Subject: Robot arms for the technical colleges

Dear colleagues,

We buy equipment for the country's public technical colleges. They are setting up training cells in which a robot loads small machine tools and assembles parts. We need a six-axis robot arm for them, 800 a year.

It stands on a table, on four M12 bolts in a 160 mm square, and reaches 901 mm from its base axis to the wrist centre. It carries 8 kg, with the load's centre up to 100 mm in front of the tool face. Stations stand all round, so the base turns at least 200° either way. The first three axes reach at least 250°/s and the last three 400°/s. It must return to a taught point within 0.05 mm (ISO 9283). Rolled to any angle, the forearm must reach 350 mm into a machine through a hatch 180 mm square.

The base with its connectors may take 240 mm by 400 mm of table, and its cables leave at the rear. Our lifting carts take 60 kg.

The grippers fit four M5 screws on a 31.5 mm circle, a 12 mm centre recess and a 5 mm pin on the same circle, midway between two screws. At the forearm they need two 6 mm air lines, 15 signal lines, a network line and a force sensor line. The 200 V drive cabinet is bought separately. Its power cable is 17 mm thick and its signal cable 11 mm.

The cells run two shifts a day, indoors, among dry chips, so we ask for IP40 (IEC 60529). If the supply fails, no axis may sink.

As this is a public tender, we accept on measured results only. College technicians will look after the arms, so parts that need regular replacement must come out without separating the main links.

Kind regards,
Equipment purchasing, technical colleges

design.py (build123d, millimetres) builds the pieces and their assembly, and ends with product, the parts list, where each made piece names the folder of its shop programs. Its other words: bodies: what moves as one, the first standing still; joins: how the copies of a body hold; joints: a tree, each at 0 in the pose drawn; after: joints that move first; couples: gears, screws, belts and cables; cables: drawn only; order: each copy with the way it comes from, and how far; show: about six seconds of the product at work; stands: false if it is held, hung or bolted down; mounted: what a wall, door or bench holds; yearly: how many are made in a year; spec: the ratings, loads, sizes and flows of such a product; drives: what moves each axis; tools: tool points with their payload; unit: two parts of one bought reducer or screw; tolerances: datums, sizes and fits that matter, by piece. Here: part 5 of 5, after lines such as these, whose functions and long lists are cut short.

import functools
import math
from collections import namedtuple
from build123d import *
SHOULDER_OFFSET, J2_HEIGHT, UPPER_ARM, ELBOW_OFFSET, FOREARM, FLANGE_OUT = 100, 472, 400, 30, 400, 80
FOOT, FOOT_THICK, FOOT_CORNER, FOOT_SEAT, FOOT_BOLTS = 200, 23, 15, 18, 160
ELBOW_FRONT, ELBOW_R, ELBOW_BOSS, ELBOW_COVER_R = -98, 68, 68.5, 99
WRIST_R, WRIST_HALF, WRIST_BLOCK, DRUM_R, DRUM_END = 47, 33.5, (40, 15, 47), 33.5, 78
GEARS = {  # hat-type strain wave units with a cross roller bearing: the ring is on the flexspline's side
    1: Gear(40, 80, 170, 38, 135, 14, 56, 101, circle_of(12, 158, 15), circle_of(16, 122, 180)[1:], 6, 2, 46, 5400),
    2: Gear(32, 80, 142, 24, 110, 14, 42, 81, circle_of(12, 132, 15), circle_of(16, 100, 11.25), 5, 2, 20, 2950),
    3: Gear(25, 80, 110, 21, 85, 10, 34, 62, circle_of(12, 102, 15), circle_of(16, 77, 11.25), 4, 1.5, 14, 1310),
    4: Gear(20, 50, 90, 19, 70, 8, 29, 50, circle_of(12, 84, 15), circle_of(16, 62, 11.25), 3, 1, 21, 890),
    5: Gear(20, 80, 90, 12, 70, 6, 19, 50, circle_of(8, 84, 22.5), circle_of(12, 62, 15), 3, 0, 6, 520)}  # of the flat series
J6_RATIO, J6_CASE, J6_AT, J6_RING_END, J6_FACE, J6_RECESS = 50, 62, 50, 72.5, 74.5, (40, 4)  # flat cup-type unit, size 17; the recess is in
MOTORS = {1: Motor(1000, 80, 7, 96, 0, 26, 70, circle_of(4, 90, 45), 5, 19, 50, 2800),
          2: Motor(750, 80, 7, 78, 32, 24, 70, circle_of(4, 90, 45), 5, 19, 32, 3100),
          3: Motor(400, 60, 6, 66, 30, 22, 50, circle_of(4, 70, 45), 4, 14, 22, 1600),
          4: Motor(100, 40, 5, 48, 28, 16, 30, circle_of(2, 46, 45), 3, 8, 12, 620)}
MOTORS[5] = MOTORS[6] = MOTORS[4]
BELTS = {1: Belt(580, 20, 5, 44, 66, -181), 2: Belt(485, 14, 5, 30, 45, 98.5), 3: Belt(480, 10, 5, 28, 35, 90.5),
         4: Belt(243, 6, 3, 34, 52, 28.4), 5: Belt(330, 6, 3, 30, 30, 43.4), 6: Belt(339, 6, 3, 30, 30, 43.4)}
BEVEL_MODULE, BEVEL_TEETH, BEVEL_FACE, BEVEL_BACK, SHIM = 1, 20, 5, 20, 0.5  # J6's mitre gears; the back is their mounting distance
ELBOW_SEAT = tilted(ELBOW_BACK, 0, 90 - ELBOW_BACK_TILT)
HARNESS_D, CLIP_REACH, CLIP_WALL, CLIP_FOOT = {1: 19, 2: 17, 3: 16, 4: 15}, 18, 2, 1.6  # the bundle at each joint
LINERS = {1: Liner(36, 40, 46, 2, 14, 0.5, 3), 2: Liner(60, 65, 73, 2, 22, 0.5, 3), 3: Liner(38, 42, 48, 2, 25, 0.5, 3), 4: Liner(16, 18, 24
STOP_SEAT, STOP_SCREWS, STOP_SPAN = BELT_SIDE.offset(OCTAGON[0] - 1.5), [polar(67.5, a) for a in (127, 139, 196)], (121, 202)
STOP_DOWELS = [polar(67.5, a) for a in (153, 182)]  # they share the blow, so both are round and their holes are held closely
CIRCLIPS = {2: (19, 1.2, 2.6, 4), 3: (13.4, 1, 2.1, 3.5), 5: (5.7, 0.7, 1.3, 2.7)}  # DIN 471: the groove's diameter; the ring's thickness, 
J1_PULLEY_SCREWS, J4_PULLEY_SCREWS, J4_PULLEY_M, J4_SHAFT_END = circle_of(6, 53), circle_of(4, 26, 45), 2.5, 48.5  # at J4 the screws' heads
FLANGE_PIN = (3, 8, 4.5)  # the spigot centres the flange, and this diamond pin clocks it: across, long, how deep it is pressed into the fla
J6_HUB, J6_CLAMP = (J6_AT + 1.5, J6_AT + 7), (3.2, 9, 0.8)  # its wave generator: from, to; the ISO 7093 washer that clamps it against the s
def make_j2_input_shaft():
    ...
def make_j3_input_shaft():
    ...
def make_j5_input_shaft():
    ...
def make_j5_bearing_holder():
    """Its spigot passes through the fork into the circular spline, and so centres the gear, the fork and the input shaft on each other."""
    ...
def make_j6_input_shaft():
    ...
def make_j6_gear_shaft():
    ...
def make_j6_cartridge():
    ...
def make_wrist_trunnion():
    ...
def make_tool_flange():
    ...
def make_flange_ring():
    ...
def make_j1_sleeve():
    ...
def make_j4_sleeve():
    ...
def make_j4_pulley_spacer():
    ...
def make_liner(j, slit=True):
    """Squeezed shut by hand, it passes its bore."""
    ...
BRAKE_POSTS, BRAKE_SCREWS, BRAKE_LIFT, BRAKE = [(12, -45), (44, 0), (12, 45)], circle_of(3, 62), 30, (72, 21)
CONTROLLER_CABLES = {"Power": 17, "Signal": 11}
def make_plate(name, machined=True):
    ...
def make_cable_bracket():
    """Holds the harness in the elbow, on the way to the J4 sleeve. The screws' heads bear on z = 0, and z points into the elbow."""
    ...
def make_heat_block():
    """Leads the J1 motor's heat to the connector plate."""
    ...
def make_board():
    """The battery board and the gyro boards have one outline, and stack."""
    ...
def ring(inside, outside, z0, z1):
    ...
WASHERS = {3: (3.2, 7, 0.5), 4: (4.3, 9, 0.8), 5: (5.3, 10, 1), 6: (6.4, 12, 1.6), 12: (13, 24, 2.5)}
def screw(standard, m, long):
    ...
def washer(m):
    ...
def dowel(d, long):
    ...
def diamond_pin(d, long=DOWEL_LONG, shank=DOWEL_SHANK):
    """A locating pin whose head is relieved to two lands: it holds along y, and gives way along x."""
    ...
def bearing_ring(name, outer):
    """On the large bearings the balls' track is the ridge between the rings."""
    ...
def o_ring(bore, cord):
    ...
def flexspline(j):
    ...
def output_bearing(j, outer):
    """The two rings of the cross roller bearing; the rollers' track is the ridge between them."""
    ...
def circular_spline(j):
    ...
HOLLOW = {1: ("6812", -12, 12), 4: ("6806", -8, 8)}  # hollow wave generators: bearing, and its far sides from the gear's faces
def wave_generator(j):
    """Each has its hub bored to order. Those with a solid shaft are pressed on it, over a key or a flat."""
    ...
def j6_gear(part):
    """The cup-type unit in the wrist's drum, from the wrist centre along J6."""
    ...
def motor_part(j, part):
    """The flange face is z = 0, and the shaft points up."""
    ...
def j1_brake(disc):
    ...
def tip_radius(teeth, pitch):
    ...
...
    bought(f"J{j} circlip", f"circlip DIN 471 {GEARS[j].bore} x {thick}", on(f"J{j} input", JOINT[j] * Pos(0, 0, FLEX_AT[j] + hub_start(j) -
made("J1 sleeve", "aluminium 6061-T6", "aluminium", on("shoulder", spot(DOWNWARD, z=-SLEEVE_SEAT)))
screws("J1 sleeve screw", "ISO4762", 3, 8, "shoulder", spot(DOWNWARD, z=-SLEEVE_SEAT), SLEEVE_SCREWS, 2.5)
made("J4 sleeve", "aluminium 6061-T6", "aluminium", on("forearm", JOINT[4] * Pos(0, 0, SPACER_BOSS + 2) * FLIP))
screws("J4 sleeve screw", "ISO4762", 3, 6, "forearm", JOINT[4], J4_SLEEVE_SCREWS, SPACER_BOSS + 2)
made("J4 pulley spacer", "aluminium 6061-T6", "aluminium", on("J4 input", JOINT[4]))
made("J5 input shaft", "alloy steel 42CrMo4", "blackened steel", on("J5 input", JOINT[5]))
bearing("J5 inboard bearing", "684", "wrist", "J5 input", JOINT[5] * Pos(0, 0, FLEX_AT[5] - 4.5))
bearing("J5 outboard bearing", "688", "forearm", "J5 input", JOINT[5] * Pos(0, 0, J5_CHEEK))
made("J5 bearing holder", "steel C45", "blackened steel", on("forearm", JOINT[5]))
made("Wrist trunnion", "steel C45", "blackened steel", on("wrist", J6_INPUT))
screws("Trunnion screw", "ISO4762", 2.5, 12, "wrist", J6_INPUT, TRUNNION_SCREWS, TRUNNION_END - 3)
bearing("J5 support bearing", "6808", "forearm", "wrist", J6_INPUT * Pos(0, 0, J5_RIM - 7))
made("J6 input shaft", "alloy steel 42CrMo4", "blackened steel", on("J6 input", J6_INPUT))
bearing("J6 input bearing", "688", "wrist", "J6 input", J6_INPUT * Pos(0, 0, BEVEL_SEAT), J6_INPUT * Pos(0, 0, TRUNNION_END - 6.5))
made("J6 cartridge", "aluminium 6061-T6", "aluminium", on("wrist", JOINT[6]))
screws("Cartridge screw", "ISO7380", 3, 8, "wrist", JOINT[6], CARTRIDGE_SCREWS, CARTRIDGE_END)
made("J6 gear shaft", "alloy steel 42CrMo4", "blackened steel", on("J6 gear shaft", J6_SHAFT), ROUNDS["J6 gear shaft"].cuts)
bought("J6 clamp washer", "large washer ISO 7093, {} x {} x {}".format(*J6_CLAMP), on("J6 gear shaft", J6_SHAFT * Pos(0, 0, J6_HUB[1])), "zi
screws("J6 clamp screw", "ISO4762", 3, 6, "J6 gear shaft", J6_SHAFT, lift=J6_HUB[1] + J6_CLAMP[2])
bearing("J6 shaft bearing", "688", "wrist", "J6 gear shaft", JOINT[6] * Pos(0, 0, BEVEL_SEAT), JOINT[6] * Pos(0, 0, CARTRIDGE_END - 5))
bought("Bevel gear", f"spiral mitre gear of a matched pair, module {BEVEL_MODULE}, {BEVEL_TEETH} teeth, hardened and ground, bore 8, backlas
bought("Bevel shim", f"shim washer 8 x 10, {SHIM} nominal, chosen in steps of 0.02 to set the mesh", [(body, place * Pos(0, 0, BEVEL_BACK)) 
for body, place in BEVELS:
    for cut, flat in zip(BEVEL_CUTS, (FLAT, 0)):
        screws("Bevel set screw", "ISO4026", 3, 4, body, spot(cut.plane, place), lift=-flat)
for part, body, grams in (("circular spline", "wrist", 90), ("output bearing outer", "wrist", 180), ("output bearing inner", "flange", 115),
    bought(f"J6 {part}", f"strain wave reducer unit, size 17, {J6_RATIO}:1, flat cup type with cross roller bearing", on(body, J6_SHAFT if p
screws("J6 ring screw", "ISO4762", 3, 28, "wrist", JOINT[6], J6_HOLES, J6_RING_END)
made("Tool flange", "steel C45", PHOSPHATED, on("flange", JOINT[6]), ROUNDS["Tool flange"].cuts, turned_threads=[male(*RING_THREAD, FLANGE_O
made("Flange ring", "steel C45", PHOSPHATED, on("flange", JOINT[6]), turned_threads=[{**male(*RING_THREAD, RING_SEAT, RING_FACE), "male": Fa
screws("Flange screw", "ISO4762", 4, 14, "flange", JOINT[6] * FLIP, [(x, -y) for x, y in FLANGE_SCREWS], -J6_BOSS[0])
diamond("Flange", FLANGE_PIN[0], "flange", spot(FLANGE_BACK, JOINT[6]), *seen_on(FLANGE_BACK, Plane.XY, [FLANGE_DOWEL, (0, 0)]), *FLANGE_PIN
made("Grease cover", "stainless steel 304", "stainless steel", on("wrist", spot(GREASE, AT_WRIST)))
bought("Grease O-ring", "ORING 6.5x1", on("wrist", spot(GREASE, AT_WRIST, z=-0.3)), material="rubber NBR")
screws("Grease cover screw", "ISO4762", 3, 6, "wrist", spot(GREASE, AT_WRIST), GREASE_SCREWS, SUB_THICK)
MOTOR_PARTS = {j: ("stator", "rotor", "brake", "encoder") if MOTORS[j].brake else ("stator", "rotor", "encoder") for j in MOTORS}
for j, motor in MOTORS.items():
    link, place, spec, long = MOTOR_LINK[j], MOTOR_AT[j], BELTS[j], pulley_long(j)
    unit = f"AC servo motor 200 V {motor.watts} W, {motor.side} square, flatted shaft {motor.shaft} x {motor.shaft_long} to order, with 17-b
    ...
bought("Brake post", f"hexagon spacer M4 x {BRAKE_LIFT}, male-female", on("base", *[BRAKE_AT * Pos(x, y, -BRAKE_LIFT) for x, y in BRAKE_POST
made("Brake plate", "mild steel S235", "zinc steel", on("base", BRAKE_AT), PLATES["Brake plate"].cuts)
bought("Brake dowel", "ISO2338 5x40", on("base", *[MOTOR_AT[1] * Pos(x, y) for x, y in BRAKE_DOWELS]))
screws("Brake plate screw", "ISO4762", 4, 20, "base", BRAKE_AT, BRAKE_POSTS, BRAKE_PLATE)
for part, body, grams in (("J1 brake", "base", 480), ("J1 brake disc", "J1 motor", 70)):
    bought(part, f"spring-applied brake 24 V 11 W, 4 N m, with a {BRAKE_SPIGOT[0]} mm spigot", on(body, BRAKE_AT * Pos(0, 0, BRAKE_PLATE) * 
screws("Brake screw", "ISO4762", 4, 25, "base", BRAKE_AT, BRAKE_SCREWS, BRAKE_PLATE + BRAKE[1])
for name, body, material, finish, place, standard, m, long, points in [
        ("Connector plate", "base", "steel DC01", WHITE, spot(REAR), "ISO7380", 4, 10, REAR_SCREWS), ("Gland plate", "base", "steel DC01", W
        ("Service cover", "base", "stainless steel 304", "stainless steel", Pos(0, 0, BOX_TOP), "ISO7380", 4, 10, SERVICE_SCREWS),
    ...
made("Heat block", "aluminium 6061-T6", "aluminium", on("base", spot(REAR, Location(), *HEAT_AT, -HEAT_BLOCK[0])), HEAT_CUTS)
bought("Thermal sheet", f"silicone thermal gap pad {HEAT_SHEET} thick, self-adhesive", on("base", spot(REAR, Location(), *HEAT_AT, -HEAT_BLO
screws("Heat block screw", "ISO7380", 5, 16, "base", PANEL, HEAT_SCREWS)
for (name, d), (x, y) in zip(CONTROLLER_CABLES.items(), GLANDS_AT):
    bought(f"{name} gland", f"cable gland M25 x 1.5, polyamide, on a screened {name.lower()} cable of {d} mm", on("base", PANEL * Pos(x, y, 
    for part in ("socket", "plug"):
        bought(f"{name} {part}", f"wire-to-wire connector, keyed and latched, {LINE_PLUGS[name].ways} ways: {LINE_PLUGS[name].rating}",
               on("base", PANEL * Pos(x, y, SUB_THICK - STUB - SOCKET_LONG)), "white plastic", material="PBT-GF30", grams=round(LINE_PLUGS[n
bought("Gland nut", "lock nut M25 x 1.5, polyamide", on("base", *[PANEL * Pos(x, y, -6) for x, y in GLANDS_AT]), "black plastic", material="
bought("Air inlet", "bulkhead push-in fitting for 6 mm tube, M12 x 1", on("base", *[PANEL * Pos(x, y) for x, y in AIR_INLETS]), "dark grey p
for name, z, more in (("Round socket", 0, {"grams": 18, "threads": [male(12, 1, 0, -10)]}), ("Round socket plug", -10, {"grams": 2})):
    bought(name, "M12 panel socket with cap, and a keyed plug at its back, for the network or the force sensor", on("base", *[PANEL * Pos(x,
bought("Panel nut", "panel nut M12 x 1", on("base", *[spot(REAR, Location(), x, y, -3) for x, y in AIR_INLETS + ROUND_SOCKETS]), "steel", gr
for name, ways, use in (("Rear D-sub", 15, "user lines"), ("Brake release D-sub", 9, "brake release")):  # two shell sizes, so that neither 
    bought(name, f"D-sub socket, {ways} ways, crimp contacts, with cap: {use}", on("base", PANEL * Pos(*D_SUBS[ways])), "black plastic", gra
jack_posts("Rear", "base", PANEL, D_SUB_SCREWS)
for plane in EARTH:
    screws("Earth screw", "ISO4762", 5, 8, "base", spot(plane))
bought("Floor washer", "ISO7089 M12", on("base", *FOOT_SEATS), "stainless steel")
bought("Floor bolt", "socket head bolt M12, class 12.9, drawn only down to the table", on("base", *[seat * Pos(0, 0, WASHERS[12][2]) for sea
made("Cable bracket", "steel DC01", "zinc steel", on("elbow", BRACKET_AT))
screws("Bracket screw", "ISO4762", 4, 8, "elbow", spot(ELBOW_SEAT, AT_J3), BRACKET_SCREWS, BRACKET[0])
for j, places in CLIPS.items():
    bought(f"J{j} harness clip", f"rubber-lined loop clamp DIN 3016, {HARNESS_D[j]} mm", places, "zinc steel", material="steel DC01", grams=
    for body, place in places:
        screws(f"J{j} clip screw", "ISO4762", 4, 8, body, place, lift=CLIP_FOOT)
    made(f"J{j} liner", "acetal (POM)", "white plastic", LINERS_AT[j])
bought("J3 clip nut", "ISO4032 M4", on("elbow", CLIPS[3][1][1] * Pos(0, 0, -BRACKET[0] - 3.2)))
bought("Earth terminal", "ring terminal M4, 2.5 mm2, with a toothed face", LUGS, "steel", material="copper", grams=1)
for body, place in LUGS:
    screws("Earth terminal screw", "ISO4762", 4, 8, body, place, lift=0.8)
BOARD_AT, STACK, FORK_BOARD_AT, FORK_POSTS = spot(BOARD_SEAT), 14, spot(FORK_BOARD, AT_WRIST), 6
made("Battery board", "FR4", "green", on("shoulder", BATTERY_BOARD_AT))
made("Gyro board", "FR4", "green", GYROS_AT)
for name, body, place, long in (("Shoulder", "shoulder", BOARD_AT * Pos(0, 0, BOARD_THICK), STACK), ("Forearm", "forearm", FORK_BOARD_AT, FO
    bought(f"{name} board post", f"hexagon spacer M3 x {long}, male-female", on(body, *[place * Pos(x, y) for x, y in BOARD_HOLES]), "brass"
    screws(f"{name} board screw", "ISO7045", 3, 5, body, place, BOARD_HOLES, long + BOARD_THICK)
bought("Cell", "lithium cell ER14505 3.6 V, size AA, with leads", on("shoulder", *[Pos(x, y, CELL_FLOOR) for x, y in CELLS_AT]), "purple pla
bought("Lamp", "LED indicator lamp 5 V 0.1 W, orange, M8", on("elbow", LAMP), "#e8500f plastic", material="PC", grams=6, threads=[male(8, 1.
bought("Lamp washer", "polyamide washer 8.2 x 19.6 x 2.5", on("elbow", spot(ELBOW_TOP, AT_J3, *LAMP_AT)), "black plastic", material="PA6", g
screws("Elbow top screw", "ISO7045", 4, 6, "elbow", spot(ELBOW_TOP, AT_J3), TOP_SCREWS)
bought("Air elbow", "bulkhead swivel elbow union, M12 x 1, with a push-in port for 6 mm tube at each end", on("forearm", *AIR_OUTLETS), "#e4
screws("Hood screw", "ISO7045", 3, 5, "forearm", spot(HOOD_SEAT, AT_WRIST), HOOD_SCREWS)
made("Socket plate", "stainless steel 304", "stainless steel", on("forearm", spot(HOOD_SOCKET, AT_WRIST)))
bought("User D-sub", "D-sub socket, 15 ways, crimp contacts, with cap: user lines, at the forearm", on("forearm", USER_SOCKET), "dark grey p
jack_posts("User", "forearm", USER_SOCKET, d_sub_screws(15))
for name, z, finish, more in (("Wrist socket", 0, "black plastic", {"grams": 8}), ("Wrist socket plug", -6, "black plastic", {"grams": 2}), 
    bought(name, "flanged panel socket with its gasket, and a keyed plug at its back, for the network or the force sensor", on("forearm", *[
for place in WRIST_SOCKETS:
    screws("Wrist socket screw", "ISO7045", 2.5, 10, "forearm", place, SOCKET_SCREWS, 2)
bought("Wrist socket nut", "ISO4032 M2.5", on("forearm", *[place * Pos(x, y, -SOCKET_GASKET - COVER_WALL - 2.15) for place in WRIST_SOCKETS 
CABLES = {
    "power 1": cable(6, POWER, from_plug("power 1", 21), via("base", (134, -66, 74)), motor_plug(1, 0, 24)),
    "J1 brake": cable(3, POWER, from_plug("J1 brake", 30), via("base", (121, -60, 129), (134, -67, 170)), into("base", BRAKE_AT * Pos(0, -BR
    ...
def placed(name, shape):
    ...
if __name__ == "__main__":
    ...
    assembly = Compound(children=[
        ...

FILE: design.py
        *placed("J1 ring screw", screw("ISO4762", 6, 50)),  # J1 ring screw
        *placed("J1 flexspline O-ring", o_ring(142, 2)),  # J1 flexspline O-ring
        *placed("J1 spline O-ring", o_ring(106, 2)),  # J1 spline O-ring
        *placed("J2 circular spline", circular_spline(2)),  # J2 circular spline
        *placed("J2 output bearing inner", output_bearing(2, False)),  # J2 output bearing inner
        *placed("J2 flexspline", flexspline(2)),  # J2 flexspline
        *placed("J2 output bearing outer", output_bearing(2, True)),  # J2 output bearing outer
        *placed("J2 wave generator", wave_generator(2)),  # J2 wave generator
        *placed("J2 spline screw", screw("ISO4762", 5, 30)),  # J2 spline screw
        *placed("J2 ring screw", screw("ISO4762", 5, 35)),  # J2 ring screw
        *placed("J2 flexspline O-ring", o_ring(117, 2)),  # J2 flexspline O-ring
        *placed("J2 spline O-ring", o_ring(86, 2)),  # J2 spline O-ring
        *placed("J3 circular spline", circular_spline(3)),  # J3 circular spline
        *placed("J3 output bearing inner", output_bearing(3, False)),  # J3 output bearing inner
        *placed("J3 flexspline", flexspline(3)),  # J3 flexspline
        *placed("J3 output bearing outer", output_bearing(3, True)),  # J3 output bearing outer
        *placed("J3 wave generator", wave_generator(3)),  # J3 wave generator
        *placed("J3 spline screw", screw("ISO4762", 4, 25)),  # J3 spline screw
        *placed("J3 ring screw", screw("ISO4762", 4, 30)),  # J3 ring screw
        *placed("J3 flexspline O-ring", o_ring(91, 1.5)),  # J3 flexspline O-ring
        *placed("J3 spline O-ring", o_ring(66, 1.5)),  # J3 spline O-ring
        *placed("J4 circular spline", circular_spline(4)),  # J4 circular spline
        *placed("J4 output bearing inner", output_bearing(4, False)),  # J4 output bearing inner
        *placed("J4 flexspline", flexspline(4)),  # J4 flexspline
        *placed("J4 output bearing outer", output_bearing(4, True)),  # J4 output bearing outer
        *placed("J4 wave generator", wave_generator(4)),  # J4 wave generator
        *placed("J4 spline screw", screw("ISO4762", 3, 20)),  # J4 spline screw
        *placed("J4 ring screw", screw("ISO4762", 3, 28)),  # J4 ring screw
        *placed("J4 flexspline O-ring", o_ring(75, 1)),  # J4 flexspline O-ring
        *placed("J4 spline O-ring", o_ring(53, 1)),  # J4 spline O-ring
        *placed("J5 circular spline", circular_spline(5)),  # J5 circular spline
        *placed("J5 output bearing inner", output_bearing(5, False)),  # J5 output bearing inner
        *placed("J5 flexspline", flexspline(5)),  # J5 flexspline
        *placed("J5 output bearing outer", output_bearing(5, True)),  # J5 output bearing outer
        *placed("J5 wave generator", wave_generator(5)),  # J5 wave generator
        *placed("J5 spline screw", screw("ISO4762", 3, 16)),  # J5 spline screw
        *placed("J5 ring screw", screw("ISO4762", 3, 20)),  # J5 ring screw
        *placed("J1 flexspline side bearing outer", bearing_ring("6812", True)),  # J1 flexspline side bearing outer
        *placed("J1 flexspline side bearing inner", bearing_ring("6812", False)),  # J1 flexspline side bearing inner
        *placed("J1 spline side bearing outer", bearing_ring("6812", True)),  # J1 spline side bearing outer
        *placed("J1 spline side bearing inner", bearing_ring("6812", False)),  # J1 spline side bearing inner
        *placed("J1 wave washer", wave_washer(1)),  # J1 wave washer
        *placed("J4 flexspline side bearing outer", bearing_ring("6806", True)),  # J4 flexspline side bearing outer
        *placed("J4 flexspline side bearing inner", bearing_ring("6806", False)),  # J4 flexspline side bearing inner
        *placed("J4 spline side bearing outer", bearing_ring("6806", True)),  # J4 spline side bearing outer
        *placed("J4 spline side bearing inner", bearing_ring("6806", False)),  # J4 spline side bearing inner
        *placed("J4 wave washer", wave_washer(4)),  # J4 wave washer
        *placed("J2 input shaft", make_j2_input_shaft()),  # J2 input shaft
        *placed("J2 key", key(2)),  # J2 key
        *placed("J2 inboard bearing outer", bearing_ring("6002", True)),  # J2 inboard bearing outer
        *placed("J2 inboard bearing inner", bearing_ring("6002", False)),  # J2 inboard bearing inner
        *placed("J2 outboard bearing outer", bearing_ring("6003", True)),  # J2 outboard bearing outer
        *placed("J2 outboard bearing inner", bearing_ring("6003", False)),  # J2 outboard bearing inner
        *placed("J2 wave washer", wave_washer(2)),  # J2 wave washer
        *placed("J2 circlip", circlip(2)),  # J2 circlip
        *placed("J3 input shaft", make_j3_input_shaft()),  # J3 input shaft
        *placed("J3 key", key(3)),  # J3 key
        *placed("J3 inboard bearing outer", bearing_ring("6900", True)),  # J3 inboard bearing outer
        *placed("J3 inboard bearing inner", bearing_ring("6900", False)),  # J3 inboard bearing inner
        *placed("J3 outboard bearing outer", bearing_ring("6001", True)),  # J3 outboard bearing outer
        *placed("J3 outboard bearing inner", bearing_ring("6001", False)),  # J3 outboard bearing inner
        *placed("J3 wave washer", wave_washer(3)),  # J3 wave washer
        *placed("J3 circlip", circlip(3)),  # J3 circlip
        *placed("J1 sleeve", make_j1_sleeve()),  # J1 sleeve
        *placed("J1 sleeve screw", screw("ISO4762", 3, 8)),  # J1 sleeve screw
        *placed("J4 sleeve", make_j4_sleeve()),  # J4 sleeve
        *placed("J4 sleeve screw", screw("ISO4762", 3, 6)),  # J4 sleeve screw
        *placed("J4 pulley spacer", make_j4_pulley_spacer()),  # J4 pulley spacer
        *placed("J5 input shaft", make_j5_input_shaft()),  # J5 input shaft
        *placed("J5 circlip", circlip(5)),  # J5 circlip
        *placed("J5 inboard bearing outer", bearing_ring("684", True)),  # J5 inboard bearing outer
        *placed("J5 inboard bearing inner", bearing_ring("684", False)),  # J5 inboard bearing inner
        *placed("J5 outboard bearing outer", bearing_ring("688", True)),  # J5 outboard bearing outer
        *placed("J5 outboard bearing inner", bearing_ring("688", False)),  # J5 outboard bearing inner
        *placed("J5 bearing holder", make_j5_bearing_holder()),  # J5 bearing holder
        *placed("Wrist trunnion", make_wrist_trunnion()),  # Wrist trunnion
        *placed("Trunnion screw", screw("ISO4762", 2.5, 12)),  # Trunnion screw
        *placed("J5 support bearing outer", bearing_ring("6808", True)),  # J5 support bearing outer
        *placed("J5 support bearing inner", bearing_ring("6808", False)),  # J5 support bearing inner
        *placed("J6 input shaft", make_j6_input_shaft()),  # J6 input shaft
        *placed("J6 input bearing outer", bearing_ring("688", True)),  # J6 input bearing outer
        *placed("J6 input bearing inner", bearing_ring("688", False)),  # J6 input bearing inner
        *placed("J6 cartridge", make_j6_cartridge()),  # J6 cartridge
        *placed("Cartridge screw", screw("ISO7380", 3, 8)),  # Cartridge screw
        *placed("J6 gear shaft", make_j6_gear_shaft()),  # J6 gear shaft
        *placed("J6 clamp washer", ring(*J6_CLAMP[:2], 0, J6_CLAMP[2])),  # J6 clamp washer
        *placed("J6 clamp screw", screw("ISO4762", 3, 6)),  # J6 clamp screw
        *placed("J6 shaft bearing outer", bearing_ring("688", True)),  # J6 shaft bearing outer
        *placed("J6 shaft bearing inner", bearing_ring("688", False)),  # J6 shaft bearing inner
        *placed("Bevel gear", bevel_gear()),  # Bevel gear
        *placed("Bevel shim", ring(8.05, 10, 0, SHIM)),  # Bevel shim
        *placed("Bevel set screw", screw("ISO4026", 3, 4)),  # Bevel set screw
        *placed("J6 circular spline", j6_gear("circular spline")),  # J6 circular spline
        *placed("J6 output bearing outer", j6_gear("outer ring")),  # J6 output bearing outer
        *placed("J6 output bearing inner", j6_gear("inner ring")),  # J6 output bearing inner
        *placed("J6 flexspline", j6_gear("flexspline")),  # J6 flexspline
        *placed("J6 wave generator", j6_gear("wave generator")),  # J6 wave generator
        *placed("J6 ring screw", screw("ISO4762", 3, 28)),  # J6 ring screw
        *placed("Tool flange", make_tool_flange()),  # Tool flange
        *placed("Flange ring", make_flange_ring()),  # Flange ring

        *placed("Flange screw", screw("ISO4762", 4, 14)),  # Flange screw
        *placed("Flange diamond pin", diamond_pin(*FLANGE_PIN)),  # Flange diamond pin
        *placed("Grease cover", make_plate("Grease cover")),  # Grease cover
        *placed("Grease O-ring", o_ring(6.5, 1)),  # Grease O-ring
        *placed("Grease cover screw", screw("ISO4762", 3, 6)),  # Grease cover screw
        *placed("J1 motor stator", motor_part(1, "stator")),  # J1 motor stator
        *placed("J1 motor rotor", motor_part(1, "rotor")),  # J1 motor rotor
        *placed("J1 motor encoder", motor_part(1, "encoder")),  # J1 motor encoder
        *placed("J1 motor plate", make_plate("J1 motor plate")),  # J1 motor plate
        *placed("J1 motor screw", screw("ISO4762", 5, 12)),  # J1 motor screw
        *placed("J1 plate washer", washer(6)),  # J1 plate washer
        *placed("J1 plate screw", screw("ISO4762", 6, 30)),  # J1 plate screw
        *placed("J1 motor pulley", pulley("J1 motor pulley")),  # J1 motor pulley
        *placed("J1 motor set screw", screw("ISO4026", 5, 10)),  # J1 motor set screw
        *placed("J1 gear pulley", pulley("J1 gear pulley")),  # J1 gear pulley
        *placed("J1 pulley screw", screw("ISO4762", 4, 30)),  # J1 pulley screw
        *placed("J1 belt", belt(1)),  # J1 belt
        *placed("J2 motor stator", motor_part(2, "stator")),  # J2 motor stator
        *placed("J2 motor rotor", motor_part(2, "rotor")),  # J2 motor rotor
        *placed("J2 motor brake", motor_part(2, "brake")),  # J2 motor brake
        *placed("J2 motor encoder", motor_part(2, "encoder")),  # J2 motor encoder
        *placed("J2 motor plate", make_plate("J2 motor plate")),  # J2 motor plate
        *placed("J2 motor screw", screw("ISO4762", 5, 12)),  # J2 motor screw
        *placed("J2 plate washer", washer(5)),  # J2 plate washer
        *placed("J2 plate screw", screw("ISO4762", 5, 16)),  # J2 plate screw
        *placed("J2 motor pulley", pulley("J2 motor pulley")),  # J2 motor pulley
        *placed("J2 motor set screw", screw("ISO4026", 5, 10)),  # J2 motor set screw
        *placed("J2 gear pulley", pulley("J2 gear pulley")),  # J2 gear pulley
        *placed("J2 gear set screw", screw("ISO4026", 5, 10)),  # J2 gear set screw
        *placed("J2 belt", belt(2)),  # J2 belt
        *placed("J3 motor stator", motor_part(3, "stator")),  # J3 motor stator
        *placed("J3 motor rotor", motor_part(3, "rotor")),  # J3 motor rotor
        *placed("J3 motor brake", motor_part(3, "brake")),  # J3 motor brake
        *placed("J3 motor encoder", motor_part(3, "encoder")),  # J3 motor encoder
        *placed("J3 motor plate", make_plate("J3 motor plate")),  # J3 motor plate
        *placed("J3 motor screw", screw("ISO4762", 4, 10)),  # J3 motor screw
        *placed("J3 plate washer", washer(4)),  # J3 plate washer
        *placed("J3 plate screw", screw("ISO4762", 4, 12)),  # J3 plate screw
        *placed("J3 motor pulley", pulley("J3 motor pulley")),  # J3 motor pulley
        *placed("J3 motor set screw", screw("ISO4026", 5, 10)),  # J3 motor set screw
        *placed("J3 gear pulley", pulley("J3 gear pulley")),  # J3 gear pulley
        *placed("J3 gear set screw", screw("ISO4026", 5, 10)),  # J3 gear set screw
        *placed("J3 belt", belt(3)),  # J3 belt
        *placed("J4 motor stator", motor_part(4, "stator")),  # J4 motor stator
        *placed("J4 motor rotor", motor_part(4, "rotor")),  # J4 motor rotor
        *placed("J4 motor brake", motor_part(4, "brake")),  # J4 motor brake
        *placed("J4 motor encoder", motor_part(4, "encoder")),  # J4 motor encoder
        *placed("J4 motor plate", make_plate("J4 motor plate")),  # J4 motor plate
        *placed("J4 motor screw", screw("ISO4762", 3, 10)),  # J4 motor screw
        *placed("J4 plate washer", washer(4)),  # J4 plate washer
        *placed("J4 plate screw", screw("ISO4762", 4, 12)),  # J4 plate screw
        *placed("J4 motor pulley", pulley("J4 motor pulley")),  # J4 motor pulley
        *placed("J4 motor set screw", screw("ISO4026", 3, 6)),  # J4 motor set screw
        *placed("J4 gear pulley", pulley("J4 gear pulley")),  # J4 gear pulley
        *placed("J4 pulley screw", screw("ISO4762", J4_PULLEY_M, 25)),  # J4 pulley screw
        *placed("J4 belt", belt(4)),  # J4 belt
        *placed("J5 motor stator", motor_part(4, "stator")),  # J5 motor stator
        *placed("J5 motor rotor", motor_part(4, "rotor")),  # J5 motor rotor
        *placed("J5 motor brake", motor_part(4, "brake")),  # J5 motor brake
        *placed("J5 motor encoder", motor_part(4, "encoder")),  # J5 motor encoder
        *placed("J5 motor plate", make_plate("Wrist motor plate")),  # J5 motor plate
        *placed("J5 motor screw", screw("ISO4762", 3, 8)),  # J5 motor screw
        *placed("J5 plate washer", washer(3)),  # J5 plate washer
        *placed("J5 plate screw", screw("ISO4762", 3, 10)),  # J5 plate screw
        *placed("J5 motor pulley", pulley("Wrist pulley")),  # J5 motor pulley
        *placed("J5 motor set screw", screw("ISO4026", 3, 6)),  # J5 motor set screw
        *placed("J5 gear pulley", pulley("Wrist pulley")),  # J5 gear pulley
        *placed("J5 gear set screw", screw("ISO4026", 3, 6)),  # J5 gear set screw
        *placed("J5 belt", belt(5)),  # J5 belt
        *placed("J6 motor stator", motor_part(4, "stator")),  # J6 motor stator
        *placed("J6 motor rotor", motor_part(4, "rotor")),  # J6 motor rotor
        *placed("J6 motor brake", motor_part(4, "brake")),  # J6 motor brake
        *placed("J6 motor encoder", motor_part(4, "encoder")),  # J6 motor encoder
        *placed("J6 motor plate", make_plate("Wrist motor plate")),  # J6 motor plate
        *placed("J6 motor screw", screw("ISO4762", 3, 8)),  # J6 motor screw
        *placed("J6 plate washer", washer(3)),  # J6 plate washer
        *placed("J6 plate screw", screw("ISO4762", 3, 10)),  # J6 plate screw
        *placed("J6 motor pulley", pulley("Wrist pulley")),  # J6 motor pulley
        *placed("J6 motor set screw", screw("ISO4026", 3, 6)),  # J6 motor set screw
        *placed("J6 gear pulley", pulley("Wrist pulley")),  # J6 gear pulley
        *placed("J6 gear set screw", screw("ISO4026", 3, 6)),  # J6 gear set screw
        *placed("J6 belt", belt(6)),  # J6 belt
        *placed("Brake post", post(4, BRAKE_LIFT)),  # Brake post
        *placed("Brake dowel", dowel(5, 40)),  # Brake dowel
        *placed("Brake plate", make_plate("Brake plate")),  # Brake plate
        *placed("Brake plate screw", screw("ISO4762", 4, 20)),  # Brake plate screw
        *placed("J1 brake", j1_brake(False)),  # J1 brake
        *placed("J1 brake disc", j1_brake(True)),  # J1 brake disc
        *placed("Brake screw", screw("ISO4762", 4, 25)),  # Brake screw
        *placed("Connector plate", make_plate("Connector plate")),  # Connector plate
        *placed("Connector plate screw", screw("ISO7380", 4, 10)),  # Connector plate screw
        *placed("Gland plate", make_plate("Gland plate")),  # Gland plate
        *placed("Gland plate screw", screw("ISO7380", 3, 5)),  # Gland plate screw
        *placed("Service cover", make_plate("Service cover")),  # Service cover
        *placed("Service cover screw", screw("ISO7380", 4, 10)),  # Service cover screw
        *placed("Bottom cover", make_plate("Bottom cover")),  # Bottom cover
        *placed("Bottom cover screw", screw("ISO7380", 4, 8)),  # Bottom cover screw
        *placed("Port cover", make_plate("Port cover")),  # Port cover
        *placed("Port cover screw", screw("ISO7380", 3, 6)),  # Port cover screw
        *placed("Elbow lid", make_plate("Elbow lid")),  # Elbow lid
        *placed("Elbow lid screw", screw("ISO7380", 3, 6)),  # Elbow lid screw
        *placed("Spacer lid", make_plate("Spacer lid")),  # Spacer lid
        *placed("Spacer lid screw", screw("ISO7380", 3, 6)),  # Spacer lid screw
        *placed("Cell strap", make_plate("Cell strap")),  # Cell strap
        *placed("Cell strap screw", screw("ISO7045", 3, 8)),  # Cell strap screw
        *placed("Heat block", make_heat_block()),  # Heat block
        *placed("Thermal sheet", thermal_sheet()),  # Thermal sheet
        *placed("Heat block screw", screw("ISO7380", 5, 16)),  # Heat block screw
        *placed("Power gland", cable_gland(CONTROLLER_CABLES["Power"])),  # Power gland
        *placed("Signal gland", cable_gland(CONTROLLER_CABLES["Signal"])),  # Signal gland
        *placed("Power socket", line_plug("Power", True)),  # Power socket
        *placed("Power plug", line_plug("Power", False)),  # Power plug
        *placed("Signal socket", line_plug("Signal", True)),  # Signal socket
        *placed("Signal plug", line_plug("Signal", False)),  # Signal plug
        *placed("Gland nut", nut(25, 30, 6)),  # Gland nut
        *placed("Air inlet", air_inlet()),  # Air inlet
        *placed("Round socket", round_socket()),  # Round socket
        *placed("Round socket plug", small_plug()),  # Round socket plug
        *placed("Panel nut", nut(12, 15, 3)),  # Panel nut
        *placed("Rear D-sub", d_sub(15)),  # Rear D-sub
        *placed("Brake release D-sub", d_sub(9)),  # Brake release D-sub
        *placed("Rear D-sub jack post", jack_post(JACK_POSTS["Rear"])),  # Rear D-sub jack post
        *placed("Earth screw", screw("ISO4762", 5, 8)),  # Earth screw
        *placed("Floor washer", washer(12)),  # Floor washer
        *placed("Floor bolt", screw("ISO4762", 12, FOOT_SEAT + WASHERS[12][2])),  # Floor bolt
        *placed("Earth terminal", ring_terminal()),  # Earth terminal
        *placed("Earth terminal screw", screw("ISO4762", 4, 8)),  # Earth terminal screw
        *placed("Cable bracket", make_cable_bracket()),  # Cable bracket
        *placed("Bracket screw", screw("ISO4762", 4, 8)),  # Bracket screw
        *placed("J1 harness clip", clip(HARNESS_D[1])),  # J1 harness clip
        *placed("J1 clip screw", screw("ISO4762", 4, 8)),  # J1 clip screw
        *placed("J1 liner", make_liner(1)),  # J1 liner
        *placed("J2 harness clip", clip(HARNESS_D[2])),  # J2 harness clip
        *placed("J2 clip screw", screw("ISO4762", 4, 8)),  # J2 clip screw
        *placed("J2 liner", make_liner(2)),  # J2 liner
        *placed("J3 harness clip", clip(HARNESS_D[3])),  # J3 harness clip
        *placed("J3 clip screw", screw("ISO4762", 4, 8)),  # J3 clip screw
        *placed("J3 liner", make_liner(3)),  # J3 liner
        *placed("J4 harness clip", clip(HARNESS_D[4])),  # J4 harness clip
        *placed("J4 clip screw", screw("ISO4762", 4, 8)),  # J4 clip screw
        *placed("J4 liner", make_liner(4)),  # J4 liner
        *placed("J3 clip nut", nut(4, 7, 3.2)),  # J3 clip nut
        *placed("Battery board", make_board()),  # Battery board
        *placed("Gyro board", make_board()),  # Gyro board
        *placed("Shoulder board post", post(3, STACK)),  # Shoulder board post
        *placed("Shoulder board screw", screw("ISO7045", 3, 5)),  # Shoulder board screw
        *placed("Forearm board post", post(3, FORK_POSTS)),  # Forearm board post
        *placed("Forearm board screw", screw("ISO7045", 3, 5)),  # Forearm board screw
        *placed("Cell", cell()),  # Cell
        *placed("Lamp", lamp()),  # Lamp
        *placed("Lamp washer", ring(8.2, 19.6, 0, LAMP_SEAL)),  # Lamp washer
        *placed("Elbow top screw", screw("ISO7045", 4, 6)),  # Elbow top screw
        *placed("Air elbow", air_elbow()),  # Air elbow
        *placed("Hood screw", screw("ISO7045", 3, 5)),  # Hood screw
        *placed("Socket plate", make_plate("Socket plate")),  # Socket plate
        *placed("User D-sub", d_sub(15)),  # User D-sub
        *placed("User D-sub jack post", jack_post(JACK_POSTS["User"])),  # User D-sub jack post
        *placed("Wrist socket", wrist_socket()),  # Wrist socket
        *placed("Wrist socket plug", small_plug()),  # Wrist socket plug
        *placed("Wrist socket gasket", socket_gasket()),  # Wrist socket gasket
        *placed("Wrist socket screw", screw("ISO7045", 2.5, 10)),  # Wrist socket screw
        *placed("Wrist socket nut", nut(2.5, 5, 2)),  # Wrist socket nut
    ])


# ================================================================ the product
def each(*names):
    """All copies of these pieces."""
    return [f"{name}-{k + 1}" for name in names for k in range(len(PIECES[name].places))]


def axis_of(place):
    return [round(v, 4) + 0 for v in Plane(place).z_dir]


def point_of(place):
    return [round(v, 3) + 0 for v in place.position]


def put(*names, way=None, travel=60, back=False, **more):
    """A step of the assembly: pieces, or one copy, come against their own z (along it, if back), or from a given way."""
    copies = [c for name in names for c in ([name] if name[0] == "@" or name.rpartition("-")[2].isdigit() else each(name))]
    if way is None:
        name, _, k = copies[0].rpartition("-")
        way = axis_of(PIECES[name].places[int(k) - 1][1] * (FLIP if back else Location()))
    return {"put": copies, "from": axis_of(way) if isinstance(way, Location) else list(way), "travel": travel, **more}


def drive_in(*names, travel=0):
    """Screws and fittings, each lot along its own axis."""
    steps = []
    for name in names:
        lots, size = {}, PIECES[name].spec["bought"].rpartition("x")[2]
        for copy, (_, place) in zip(each(name), PIECES[name].places):
            lots.setdefault(tuple(axis_of(place)), []).append(copy)
        steps += [{"put": copies, "from": list(way), "travel": travel or (int(size) if size.isdigit() else 14) + 3} for way, copies in lots.items()]
    return steps


def rings(name, k=1):
    return f"{name} outer-{k}", f"{name} inner-{k}"


def gear_parts(j):
    """What goes in as one. The wave generators that have a solid shaft are pressed on it first, and go in with it."""
    return [f"J{j} {part}" for part in ("circular spline", "output bearing inner", "flexspline", "output bearing outer", "wave generator")[:5 if j in HOLLOW else 4]]


def group(name, first, *steps):
    return {"group": name, "steps": [{"put": each(*first) if isinstance(first, list) else [first]}, *steps]}


def motor_unit(j, *more):
    place = MOTOR_AT[j]
    return group(f"J{j} motor unit", [f"J{j} motor {part}" for part in MOTOR_PARTS[j]], put(f"J{j} motor plate", travel=70), *drive_in(f"J{j} motor screw"),
                 put(f"J{j} motor pulley", way=place, travel=70), *drive_in(f"J{j} motor set screw"), *more)


def motor_fixed(j):
    return drive_in(f"J{j} plate washer", f"J{j} plate screw", travel=110 * (j == 4))


def belt_on(j):
    """With the motor pushed in along its slots, the endless belt is hooked round the gear's pulley and slid over the open end of the motor's; then the motor is pulled out and its screws are tightened."""
    return [*motor_fixed(j), {"put": each(f"J{j} belt"), "in_place": "wound"}]  # "wound" stands for this


def pulley_on(j, way):
    return [put(f"J{j} gear pulley", way=way), *(drive_in(f"J{j} pulley screw") if j in HOLLOW else drive_in(f"J{j} gear set screw", travel=tip_radius(BELTS[j].large, BELTS[j].pitch)))]


def gear_into(j, link):
    """J2 and J3: the gear, with its input shaft and bearings, goes into the link that it moves. The bearings are pressed on by their inner rings; both outer rings slide into their seats."""
    way = JOINT[j]
    return [group(f"J{j} shaft unit", f"J{j} input shaft-1", put(f"J{j} key", travel=10), put(f"J{j} wave generator", way=way * FLIP), put(f"J{j} circlip", way=way * FLIP),
                  put(*rings(f"J{j} inboard bearing"), way=way * FLIP), put(*rings(f"J{j} outboard bearing"), way=way)),
            group(f"{link} unit", f"{link}-1", put(f"J{j} wave washer", way=way), put(f"J{j} flexspline O-ring", way=way), put(*gear_parts(j), way=way, travel=70),
                  *drive_in(f"J{j} ring screw"), put(f"@J{j} shaft unit", way=way, travel=70), put(f"J{j} spline O-ring", way=way),
                  *([put("J2 stop pad-1", travel=15)] if j == 2 else [put("J3 stop dowel", travel=15), put("J3 stop", travel=20), *drive_in("J3 stop screw")]))]


def side_arm_on(j, name):
    way = ARM_AT[j]
    return [put(*rings(f"J{j} support bearing"), way=way), put(f"{name} dowel", f"{name} diamond pin", travel=15), put(name, way=way), *drive_in(f"{name} screw"),
            motor_unit(j), put(f"@J{j} motor unit", way=JOINT[j], travel=170), *pulley_on(j, JOINT[j]), *belt_on(j), put(f"J{j} liner", travel=35)]


def screwed_on(name, screw_name, k, travel, **how):
    return [put(f"{name}-{k}", travel=travel) if not how else {"put": [f"{name}-{k}"], **how}, put(f"{screw_name}-{k}", travel=travel)]


def clip_on(j, k, travel=30, **how):
    return screwed_on(f"J{j} harness clip", f"J{j} clip screw", k, travel, **how)


def lug_on(k, travel=30):
    return screwed_on("Earth terminal", "Earth terminal screw", k, travel)


def bevel_unit(name, housing, shaft, bearings, k, way):
    """No press passes through the balls. The first bearing is seated by its outer ring; a tube through the open bore backs its inner ring while the shaft goes in;
    the second is pressed home by a flat ring on both of its rings, with housing and shaft standing on a stepped anvil."""
    return group(name, f"{housing}-1", put(*rings(bearings, 2), way=way, travel=20), put(shaft, way=way), put(*rings(bearings, 1), way=way * FLIP, travel=25),
                 put(f"Bevel shim-{k}", way=way * FLIP, travel=25), put(f"Bevel gear-{k}", way=way * FLIP, travel=25), *[put(f"Bevel set screw-{n}", travel=8) for n in (2 * k - 1, 2 * k)])


def closing(*names):
    return [step for name in names for step in (*[put(copy, travel=40) for copy in each(name)], *drive_in(f"{name} screw"))]


DOWN, UP, BACK = (0, 0, -1), (0, 0, 1), (1, 0, 0)
# Set screws, jack posts, the flange ring and all screws in pulleys, gears and motors go in with medium thread locker, and pressed outer rings with retaining compound. The gears are packed with grease,
# which lasts until the overhaul; the faces and pilots of the J5 and J6 gears and the trunnion get liquid gasket. None of these is listed as a piece or a join
ORDER = [
    {"put": ["Base-1"]}, put(*rings("J1 spline side bearing"), way=UP, travel=80), put("J1 spline O-ring", way=UP, travel=80),
    # The bearing is pressed on by its inner ring while the wave generator stands on its pulley end; its outer ring then slides into the shoulder.
    group("J1 gear unit", gear_parts(1), put(*rings("J1 flexspline side bearing"), way=UP, travel=20)),
    group("shoulder unit", "Shoulder-1", put("J2 stop pad-2", travel=15), put("J1 sleeve", way=DOWN), *drive_in("J1 sleeve screw"), put("J1 wave washer", way=DOWN, travel=130),
          put("J1 flexspline O-ring", way=DOWN, travel=130), put("@J1 gear unit", way=DOWN, travel=140), *drive_in("J1 ring screw")),
    put("@shoulder unit", way=UP, travel=120), *drive_in("J1 spline screw"), put("J1 gear pulley", way=DOWN, travel=200), *drive_in("J1 pulley screw"), put("J1 liner", travel=170),
    *clip_on(1, 2, path=[[0, 0, 12], [14, 0, 0], [0, 0, 130]]), *lug_on(3, 130),
    motor_unit(1, put("Brake dowel", travel=45), *drive_in("Brake post")), put("@J1 motor unit", way=BACK, travel=130), *belt_on(1),
    # The brake shuts the pulley's open end, so it follows the belt: in by the rear opening and down over the shaft, with its screws through the service opening.
    {"put": each("Brake plate"), "path": [[0, 0, 16], [130, 0, 0]]}, *drive_in("Brake plate screw"), {"put": each("J1 brake", "J1 brake disc"), "path": [[0, 0, 12.5], [130, 0, 0]]}, *drive_in("Brake screw"),
    *gear_into(2, "Upper arm root"), put("@Upper arm root unit", way=ARM_AT[2], travel=240), *drive_in("J2 spline screw"), *side_arm_on(2, "Shoulder side arm"),
    group("head unit", "Upper arm head-1", put("J3 stop pin", travel=25), put("J3 stop pad", travel=20), put("Head dowel", "Head diamond pin", travel=15), put("Upper arm waist", back=True), *drive_in("Head screw")),
    put("Waist dowel", "Waist diamond pin", travel=15), put("@head unit", way=WAIST_AT),
    *[{"put": each("Waist screw")[k::2], "path": [[21 * v for v in axis_of(WAIST_AT)], [0, 30 * side, 0]]} for k, side in enumerate((-1, 1))],  # in from the side, and tightened with an L-key
    *gear_into(3, "Elbow"), put("@Elbow unit", way=ARM_AT[3], travel=200), *drive_in("J3 spline screw"), *side_arm_on(3, "Upper side arm"),
    put(*rings("J4 flexspline side bearing"), way=JOINT[4]), put("J4 flexspline O-ring", way=JOINT[4]), put(*gear_parts(4), way=JOINT[4]), *drive_in("J4 ring screw"), put("J4 spline O-ring", way=JOINT[4]),
    put("J4 pulley spacer", way=BACK, travel=140), put("J4 gear pulley", way=BACK, travel=130), *drive_in("J4 pulley screw"),
    put(*rings("J4 spline side bearing"), way=JOINT[4]), group("spacer unit", "Forearm spacer-1", put("J4 wave washer", way=BACK, travel=20)), put("@spacer unit", way=JOINT[4]),
    *drive_in("J4 spline screw"), put("J4 sleeve", way=JOINT[4], travel=180), *drive_in("J4 sleeve screw"), put("J4 liner-1", travel=90), put("J4 liner-2", travel=100),
    put("J4 belt", way=BACK, travel=130), motor_unit(4), put("@J4 motor unit", way=BACK, travel=130), *motor_fixed(4),  # the belt goes on first, and the open end of the motor's pulley slides into it
    group("fork unit", "Fork-1", *clip_on(4, 1), *drive_in("Air elbow", travel=20), *drive_in("Hood screw", travel=15)),
    put("Fork dowel", "Fork diamond pin", travel=15), put("@fork unit", way=JOINT[4]), *drive_in("Fork screw"),
    bevel_unit("J6 cartridge unit", "J6 cartridge", "J6 gear shaft", "J6 shaft bearing", 2, JOINT[6]),
    bevel_unit("trunnion unit", "Wrist trunnion", "J6 input shaft", "J6 input bearing", 1, J6_INPUT),
    group("flange unit", "Tool flange-1", put("Flange diamond pin", travel=15)),  # the flange lies on its tool face under the press; the pin's head slides into the gear
    group("J6 gear unit", gear_parts(6), put("@flange unit", way=JOINT[6], travel=20), *drive_in("Flange screw")),

    group("wrist unit", "Wrist housing-1", put(*gear_parts(5), way=JOINT[5], travel=30), *drive_in("J5 ring screw"), put("@J6 cartridge unit", way=JOINT[6], travel=80),
          *drive_in("Cartridge screw", travel=40), put("J6 wave generator", travel=35), put("J6 clamp washer", travel=30), *drive_in("J6 clamp screw", travel=35),
          put("@J6 gear unit", way=JOINT[6], travel=40), *drive_in("J6 ring screw"), put("Flange ring", travel=15), put("Grease O-ring", travel=10), *closing("Grease cover")),
    group("J5 shaft unit", "J5 bearing holder-1", put(*rings("J5 outboard bearing"), back=True, travel=20), put("J5 input shaft", back=True, travel=30), put("J5 wave generator", back=True, travel=30),
          put("J5 circlip", back=True, travel=15), put(*rings("J5 inboard bearing"), back=True, travel=15)),
    # The holder centres the J5 gear before its screws go in; the support bearing then finds its own place along its seat.
    put("@wrist unit", way=JOINT[6], travel=110), put("@J5 shaft unit", way=JOINT[5]), *drive_in("J5 spline screw"),
    put("@trunnion unit", way=J6_INPUT), *drive_in("Trunnion screw"), put(*rings("J5 support bearing"), way=J6_INPUT, travel=25),
    *[step for j, way in ((5, JOINT[5]), (6, J6_INPUT)) for step in (motor_unit(j), put(f"@J{j} motor unit", way=way, travel=120), *pulley_on(j, way), *belt_on(j))],
    *drive_in("Forearm board post"), put("Gyro board-2", travel=20), *drive_in("Forearm board screw"), *lug_on(6), put("Socket plate", travel=15), put("User D-sub", travel=15), *drive_in("User D-sub jack post"),
    put("Lamp washer", travel=10), *drive_in("Lamp", "Elbow top screw"),
    put("Cell", travel=120), *closing("Cell strap"), put("Gyro board-1", travel=120), *drive_in("Shoulder board post"), put("Battery board", travel=110), *drive_in("Shoulder board screw"),
    *clip_on(1, 1, 140), *lug_on(2, 140), *clip_on(2, 1), *clip_on(2, 2, 110), *lug_on(4, 110), *clip_on(3, 1), *lug_on(5),
    group("bracket unit", "Cable bracket-1", *clip_on(3, 2), put("J3 clip nut", back=True, travel=10)), put("@bracket unit", way=spot(ELBOW_SEAT), travel=40), *drive_in("Bracket screw"),
    group("gland unit", "Gland plate-1", *drive_in("Power gland", "Signal gland", travel=50), put("Gland nut", back=True, travel=45)),
    group("connector unit", "Connector plate-1", put("Heat block", back=True, travel=20), *drive_in("Heat block screw"), put("Thermal sheet", back=True, travel=10), *drive_in("Air inlet"), put("Round socket", "Round socket plug", travel=25),
          put("Panel nut", back=True, travel=25), put("Rear D-sub", "Brake release D-sub", travel=20), *drive_in("Rear D-sub jack post"), put("@gland unit", way=BACK, travel=50), *drive_in("Gland plate screw"),
          *[put(f"{name} socket", f"{name} plug", back=True, travel=15) for name in LINE_PLUGS]),
    *lug_on(1, 40), put("@connector unit", way=BACK, travel=80), *drive_in("Connector plate screw", "Earth screw"),
    *closing("Service cover", "Bottom cover", "Port cover", "Elbow lid", "Spacer lid", "Shoulder cover", "Upper arm belt cover", "Upper arm cable cover", "Centre cover", "Elbow cover"),
    *[step for k in (1, 2) for step in (group(f"forearm cover {k}", f"Forearm cover-{k}", put(*[f"Wrist socket{part}-{k}" for part in ("", " plug", " gasket")], travel=20),
                                              put(*[f"Wrist socket screw-{n}" for n in (2 * k - 1, 2 * k)], travel=15),
                                              {"put": [f"Wrist socket nut-{n}" for n in (2 * k - 1, 2 * k)], "path": [[5, 0, 0], [-30 * v for v in axis_of(FORK_SIDES[k - 1])]]}),
                                        put(f"@forearm cover {k}", way=FORK_SIDES[k - 1], travel=40))],
    *drive_in("Forearm cover screw"),
    *[{"put": each(name)[k::2], "path": [[0, 0, lift], [0, 60 * side, 0]]} for name, lift in (("Floor washer", 6), ("Floor bolt", 30)) for k, side in enumerate((-1, 1))]]  # on site

RANGES = {1: (-240, 240), 2: (-158, 65), 3: (-61, 202), 4: (-200, 200), 5: (-135, 135), 6: (-360, 360)}
SPEEDS = {1: 294, 2: 300, 3: 360, 4: 450, 5: 450, 6: 720}
# At the joint: 3.18, 2.39, 1.27 and 0.318 N m at the motors, times belt and gear, at 75%. The peak is three times that, or the gear's own limit if this is less.
# The flat gears of the wrist bear 24 (J5) and 18 N m (J6) on average, and 51 and 23 at each start and stop.
TORQUES = {1: (285, 675), 2: (215, 395), 3: (95, 178), 4: (18.5, 55), 5: (19, 51), 6: (11.9, 23)}
AXES = {j: JOINT[j] * FLIP if j in (1, 2, 3, 5) else JOINT[j] for j in JOINT}


def hinge(name, body, moves, place, **more):
    return {"name": name, "type": "hinge", "on": body, "moves": moves, "at": point_of(place), "axis": axis_of(place), **more}


def seated(bearing, outer, inner, k=1):
    """A bearing's rings are pressed onto their shaft and into their housing; with no housing named, the outer ring slides in its seat."""
    return [[f"{bearing} {part}-{k}", f"{seat}-1", "press"] for part, seat in (("outer", outer), ("inner", inner)) if seat]


JOINT_AT = {1: 252, 2: 0, 3: 0, 4: -ELBOW_FRONT, 5: 0, 6: J6_RING_END}
product = {
    "name": "Six-axis long-reach robot arm", "yearly": 800,
    "pieces": {name: piece.spec for name, piece in PIECES.items()},
    "bodies": {body: [copy for name, piece in PIECES.items() for copy, (b, _) in zip(each(name), piece.places) if b == body]
               for body in [*LINKS, *[f"J{j} {part}" for j in JOINT for part in ("input", "motor")], "J6 gear shaft"]},
    "joins": [*seated("J1 flexspline side bearing", None, "J1 wave generator"), *seated("J1 spline side bearing", "Base", "J1 wave generator"),
              *seated("J2 inboard bearing", None, "J2 input shaft"), *seated("J2 outboard bearing", None, "J2 input shaft"), *seated("J2 support bearing", None, "Upper arm root"),
              *seated("J3 inboard bearing", None, "J3 input shaft"), *seated("J3 outboard bearing", None, "J3 input shaft"), *seated("J3 support bearing", None, "Elbow"),
              *seated("J4 flexspline side bearing", "Elbow", "J4 wave generator"), *seated("J4 spline side bearing", None, "J4 wave generator"),
              *seated("J5 inboard bearing", None, "J5 input shaft"), *seated("J5 outboard bearing", "J5 bearing holder", "J5 input shaft"), *seated("J5 support bearing", None, "Wrist trunnion"),
              *[join for k in (1, 2) for join in (*seated("J6 input bearing", "Wrist trunnion", "J6 input shaft", k), *seated("J6 shaft bearing", "J6 cartridge", "J6 gear shaft", k))],
              *[[f"{name} {pin}-1", f"{link}-1", "press"] for pin in ("dowel", "diamond pin")
                for name, link in (("Shoulder side arm", "Shoulder"), ("Upper side arm", "Upper arm head"), ("Waist", "Upper arm root"), ("Head", "Upper arm head"), ("Fork", "Forearm spacer"))],
              *[[copy, f"{link}-1", "press"] for name, link in (("Flange diamond pin", "Tool flange"), ("J3 stop dowel", "Elbow"), ("J3 stop pin", "Upper arm head"), ("J3 stop pad", "J3 stop pin"),
                                                                ("Brake dowel", "J1 motor plate")) for copy in each(name)],
              *[[copy, f"{seat}-1", "snap"] for j, seat in zip(LINERS, ("J1 sleeve", "Upper arm root", "Elbow", "J4 sleeve")) for copy in each(f"J{j} liner")],
              *[[f"J{j} wave generator-1", f"J{j} input shaft-1", "press"] for j in CIRCLIPS],
              ["J2 outboard bearing outer-1", "Shoulder-1", "glue"], ["J3 outboard bearing outer-1", "Upper arm head-1", "glue"],  # retaining compound, against creep
              *[[f"{name} socket-1", f"{name} gland-1", "crimp"] for name in LINE_PLUGS],  # on the end of the cable that the gland holds
              ["J2 stop pad-1", "Upper arm root-1", "glue"], ["J2 stop pad-2", "Shoulder-1", "glue"], ["Thermal sheet-1", "Heat block-1", "glue"]],
    "joints": [*[hinge(f"J{j}", LINKS[j - 1], LINKS[j], AXES[j] * Pos(0, 0, JOINT_AT[j]), range=list(RANGES[j]), **({"after": {"J3": 160}} if j == 2 else {})) for j in JOINT],  # at J2's forward end the forearm is folded up, to clear the base
               *[hinge(f"J{j} input", MOTOR_LINK[j], f"J{j} input", AXES[j] * Pos(0, 0, JOINT_AT[j])) for j in GEARS],
               # The J6 input lies on J5's axis, so the J6 motor turns with J5 too (see "with"); the couples follow J6 alone
               hinge("J6 gear shaft", "wrist", "J6 gear shaft", JOINT[6] * Pos(0, 0, J6_AT)), hinge("J6 input", "wrist", "J6 input", J6_INPUT * Pos(0, 0, WRIST_HALF)),
               *[hinge(f"J{j} motor", MOTOR_LINK[j], f"J{j} motor", MOTOR_AT[j] * (FLIP if j in (2, 3, 5) else Location())) for j in JOINT]],
    "couples": [*[{"follows": f"J{j} input", "drive": f"J{j}", "ratio": g.ratio + 1 if j == 4 else -g.ratio, "between": [f"J{j} wave generator-1", f"J{j} flexspline-1" if j != 4 else "J4 circular spline-1"], "unit": True} for j, g in GEARS.items()],
                {"follows": "J6 gear shaft", "drive": "J6", "ratio": -J6_RATIO, "between": ["J6 wave generator-1", "J6 flexspline-1"], "unit": True},
                {"follows": "J6 input", "drive": "J6 gear shaft", "ratio": -1, "between": ["Bevel gear-1", "Bevel gear-2"]},
                *[{"follows": f"J{j} motor", "drive": f"J{j} input", "between": [f"J{j} motor pulley-1", f"J{j} gear pulley-1"], "belt": f"J{j} belt-1"} for j in JOINT]],
    "drives": [{"joint": f"J{j}", "by": [f"J{j} motor stator-1", f"J{j} motor rotor-1"], "rated": TORQUES[j][0], "peak": TORQUES[j][1], "speed": SPEEDS[j], "brake": True, **({"with": "J5"} if j == 6 else {})} for j in JOINT],
    "tools": [{"on": "Tool flange-1", "at": point_of(JOINT[6] * Pos(0, 0, FLANGE_OUT)), "payload_kg": 8}],
    # Rails, all from the controller in its own cabinet, which has the fuse of each, and whose stop button opens two contactors ahead of the drivers and drops the brake rail:
    #   motors   200 V three-phase, a driver for each. Peak 17 A (J1) and 13 A (J2) on 1.25 mm2, 8 A (J3) on 0.75 mm2, 3 A (J4 to J6) on 0.3 mm2: upper gland, power plug, "power" lines
    #            The 18 phases and the earth take 19 of the plug's 20 ways of 25 A
    #   brakes   24 V 2.5 A, an output for each; a pair of 0.2 mm2 in each motor's "power" line and the "J1 brake" line. The 9-way "brake release" socket lies in this rail:
    #            its six brake wires, 24 V and 0 V, and the six pairs, take 20 of the power plug's 21 ways of 5 A. Each wire has a way of its own, and they meet in the controller
    #   logic    5 V 1 A: lower gland, signal plug, "signal" line, battery board; from there the six "encoder" lines, each with an RS-485 pair of its own to its driver, and the two "gyro" lines on one bus
    #   back-up  3.6 V 0.3 mA from the two cells, each through its diode, and through 100 ohms on the battery board to the encoders
    #   lamp     5 V 20 mA while the motors are on: "signal" line, battery board, "lamp" line of two cores
    #   earth    upper gland, a leading contact of the power plug, and its own screw in the base. From a second screw there the "earth" lines of 1.25 mm2 bridge J1 to J4, to a screw on a bare seat in shoulder, upper arm,
    #            elbow and fork: 1.3 ohms to 100 m, 0.04 ohm in all. Each motor and plate is bonded to its link by its bare face and its screws; nothing live lies past J5
    #   user     30 V 1 A a way on 15, 8 and 6 ways, and two tubes for air at 6 bar, from the connector plate to the forearm
    "cables": list(CABLES.values()),
    "tolerances": {name: {"features": [{"at": point_of(spot(plane, x=x, y=y)), "d": 6, "position": zone} for x, y in STOP_DOWELS]}
                   for name, plane, zone in (("Elbow", STOP_SEAT.offset(-3), 0.022), ("J3 stop", Plane.XY.offset(3), 0.012))},
    "order": ORDER,
    "show": [{"move": {"J1": -60, "J2": -45, "J3": 5, "J4": 0, "J5": -50, "J6": 0}, "seconds": 1.3}, {"move": {"J2": -62, "J3": 10, "J5": -38, "J6": 90}, "seconds": 0.7},
             {"move": {"J1": 0, "J2": 20, "J3": 15, "J4": 120, "J5": 60, "J6": -90}, "seconds": 1.3}, {"move": {"J1": 80, "J2": -55, "J3": 0, "J4": 0, "J5": -35, "J6": -290}, "seconds": 1.4},
             {"move": {"J1": 0, "J2": 0, "J3": 0, "J4": 0, "J5": 0, "J6": 0}, "seconds": 1.3}],
    "stands": False, "mounted": ["Base-1", *each("Floor bolt")],
    "spec": {"grams": 52000, "volts": 200, "watts": sum(motor.watts for motor in MOTORS.values()), "ip": 40,
             "mates": [["Base-1", f"holes {FOOT_BOLTS}"], ["Tool flange-1", "PCD 31.5"]], "loads": [{"on": "Tool flange-1", "newtons": 80, "way": [0, 0, -1]}]},
}
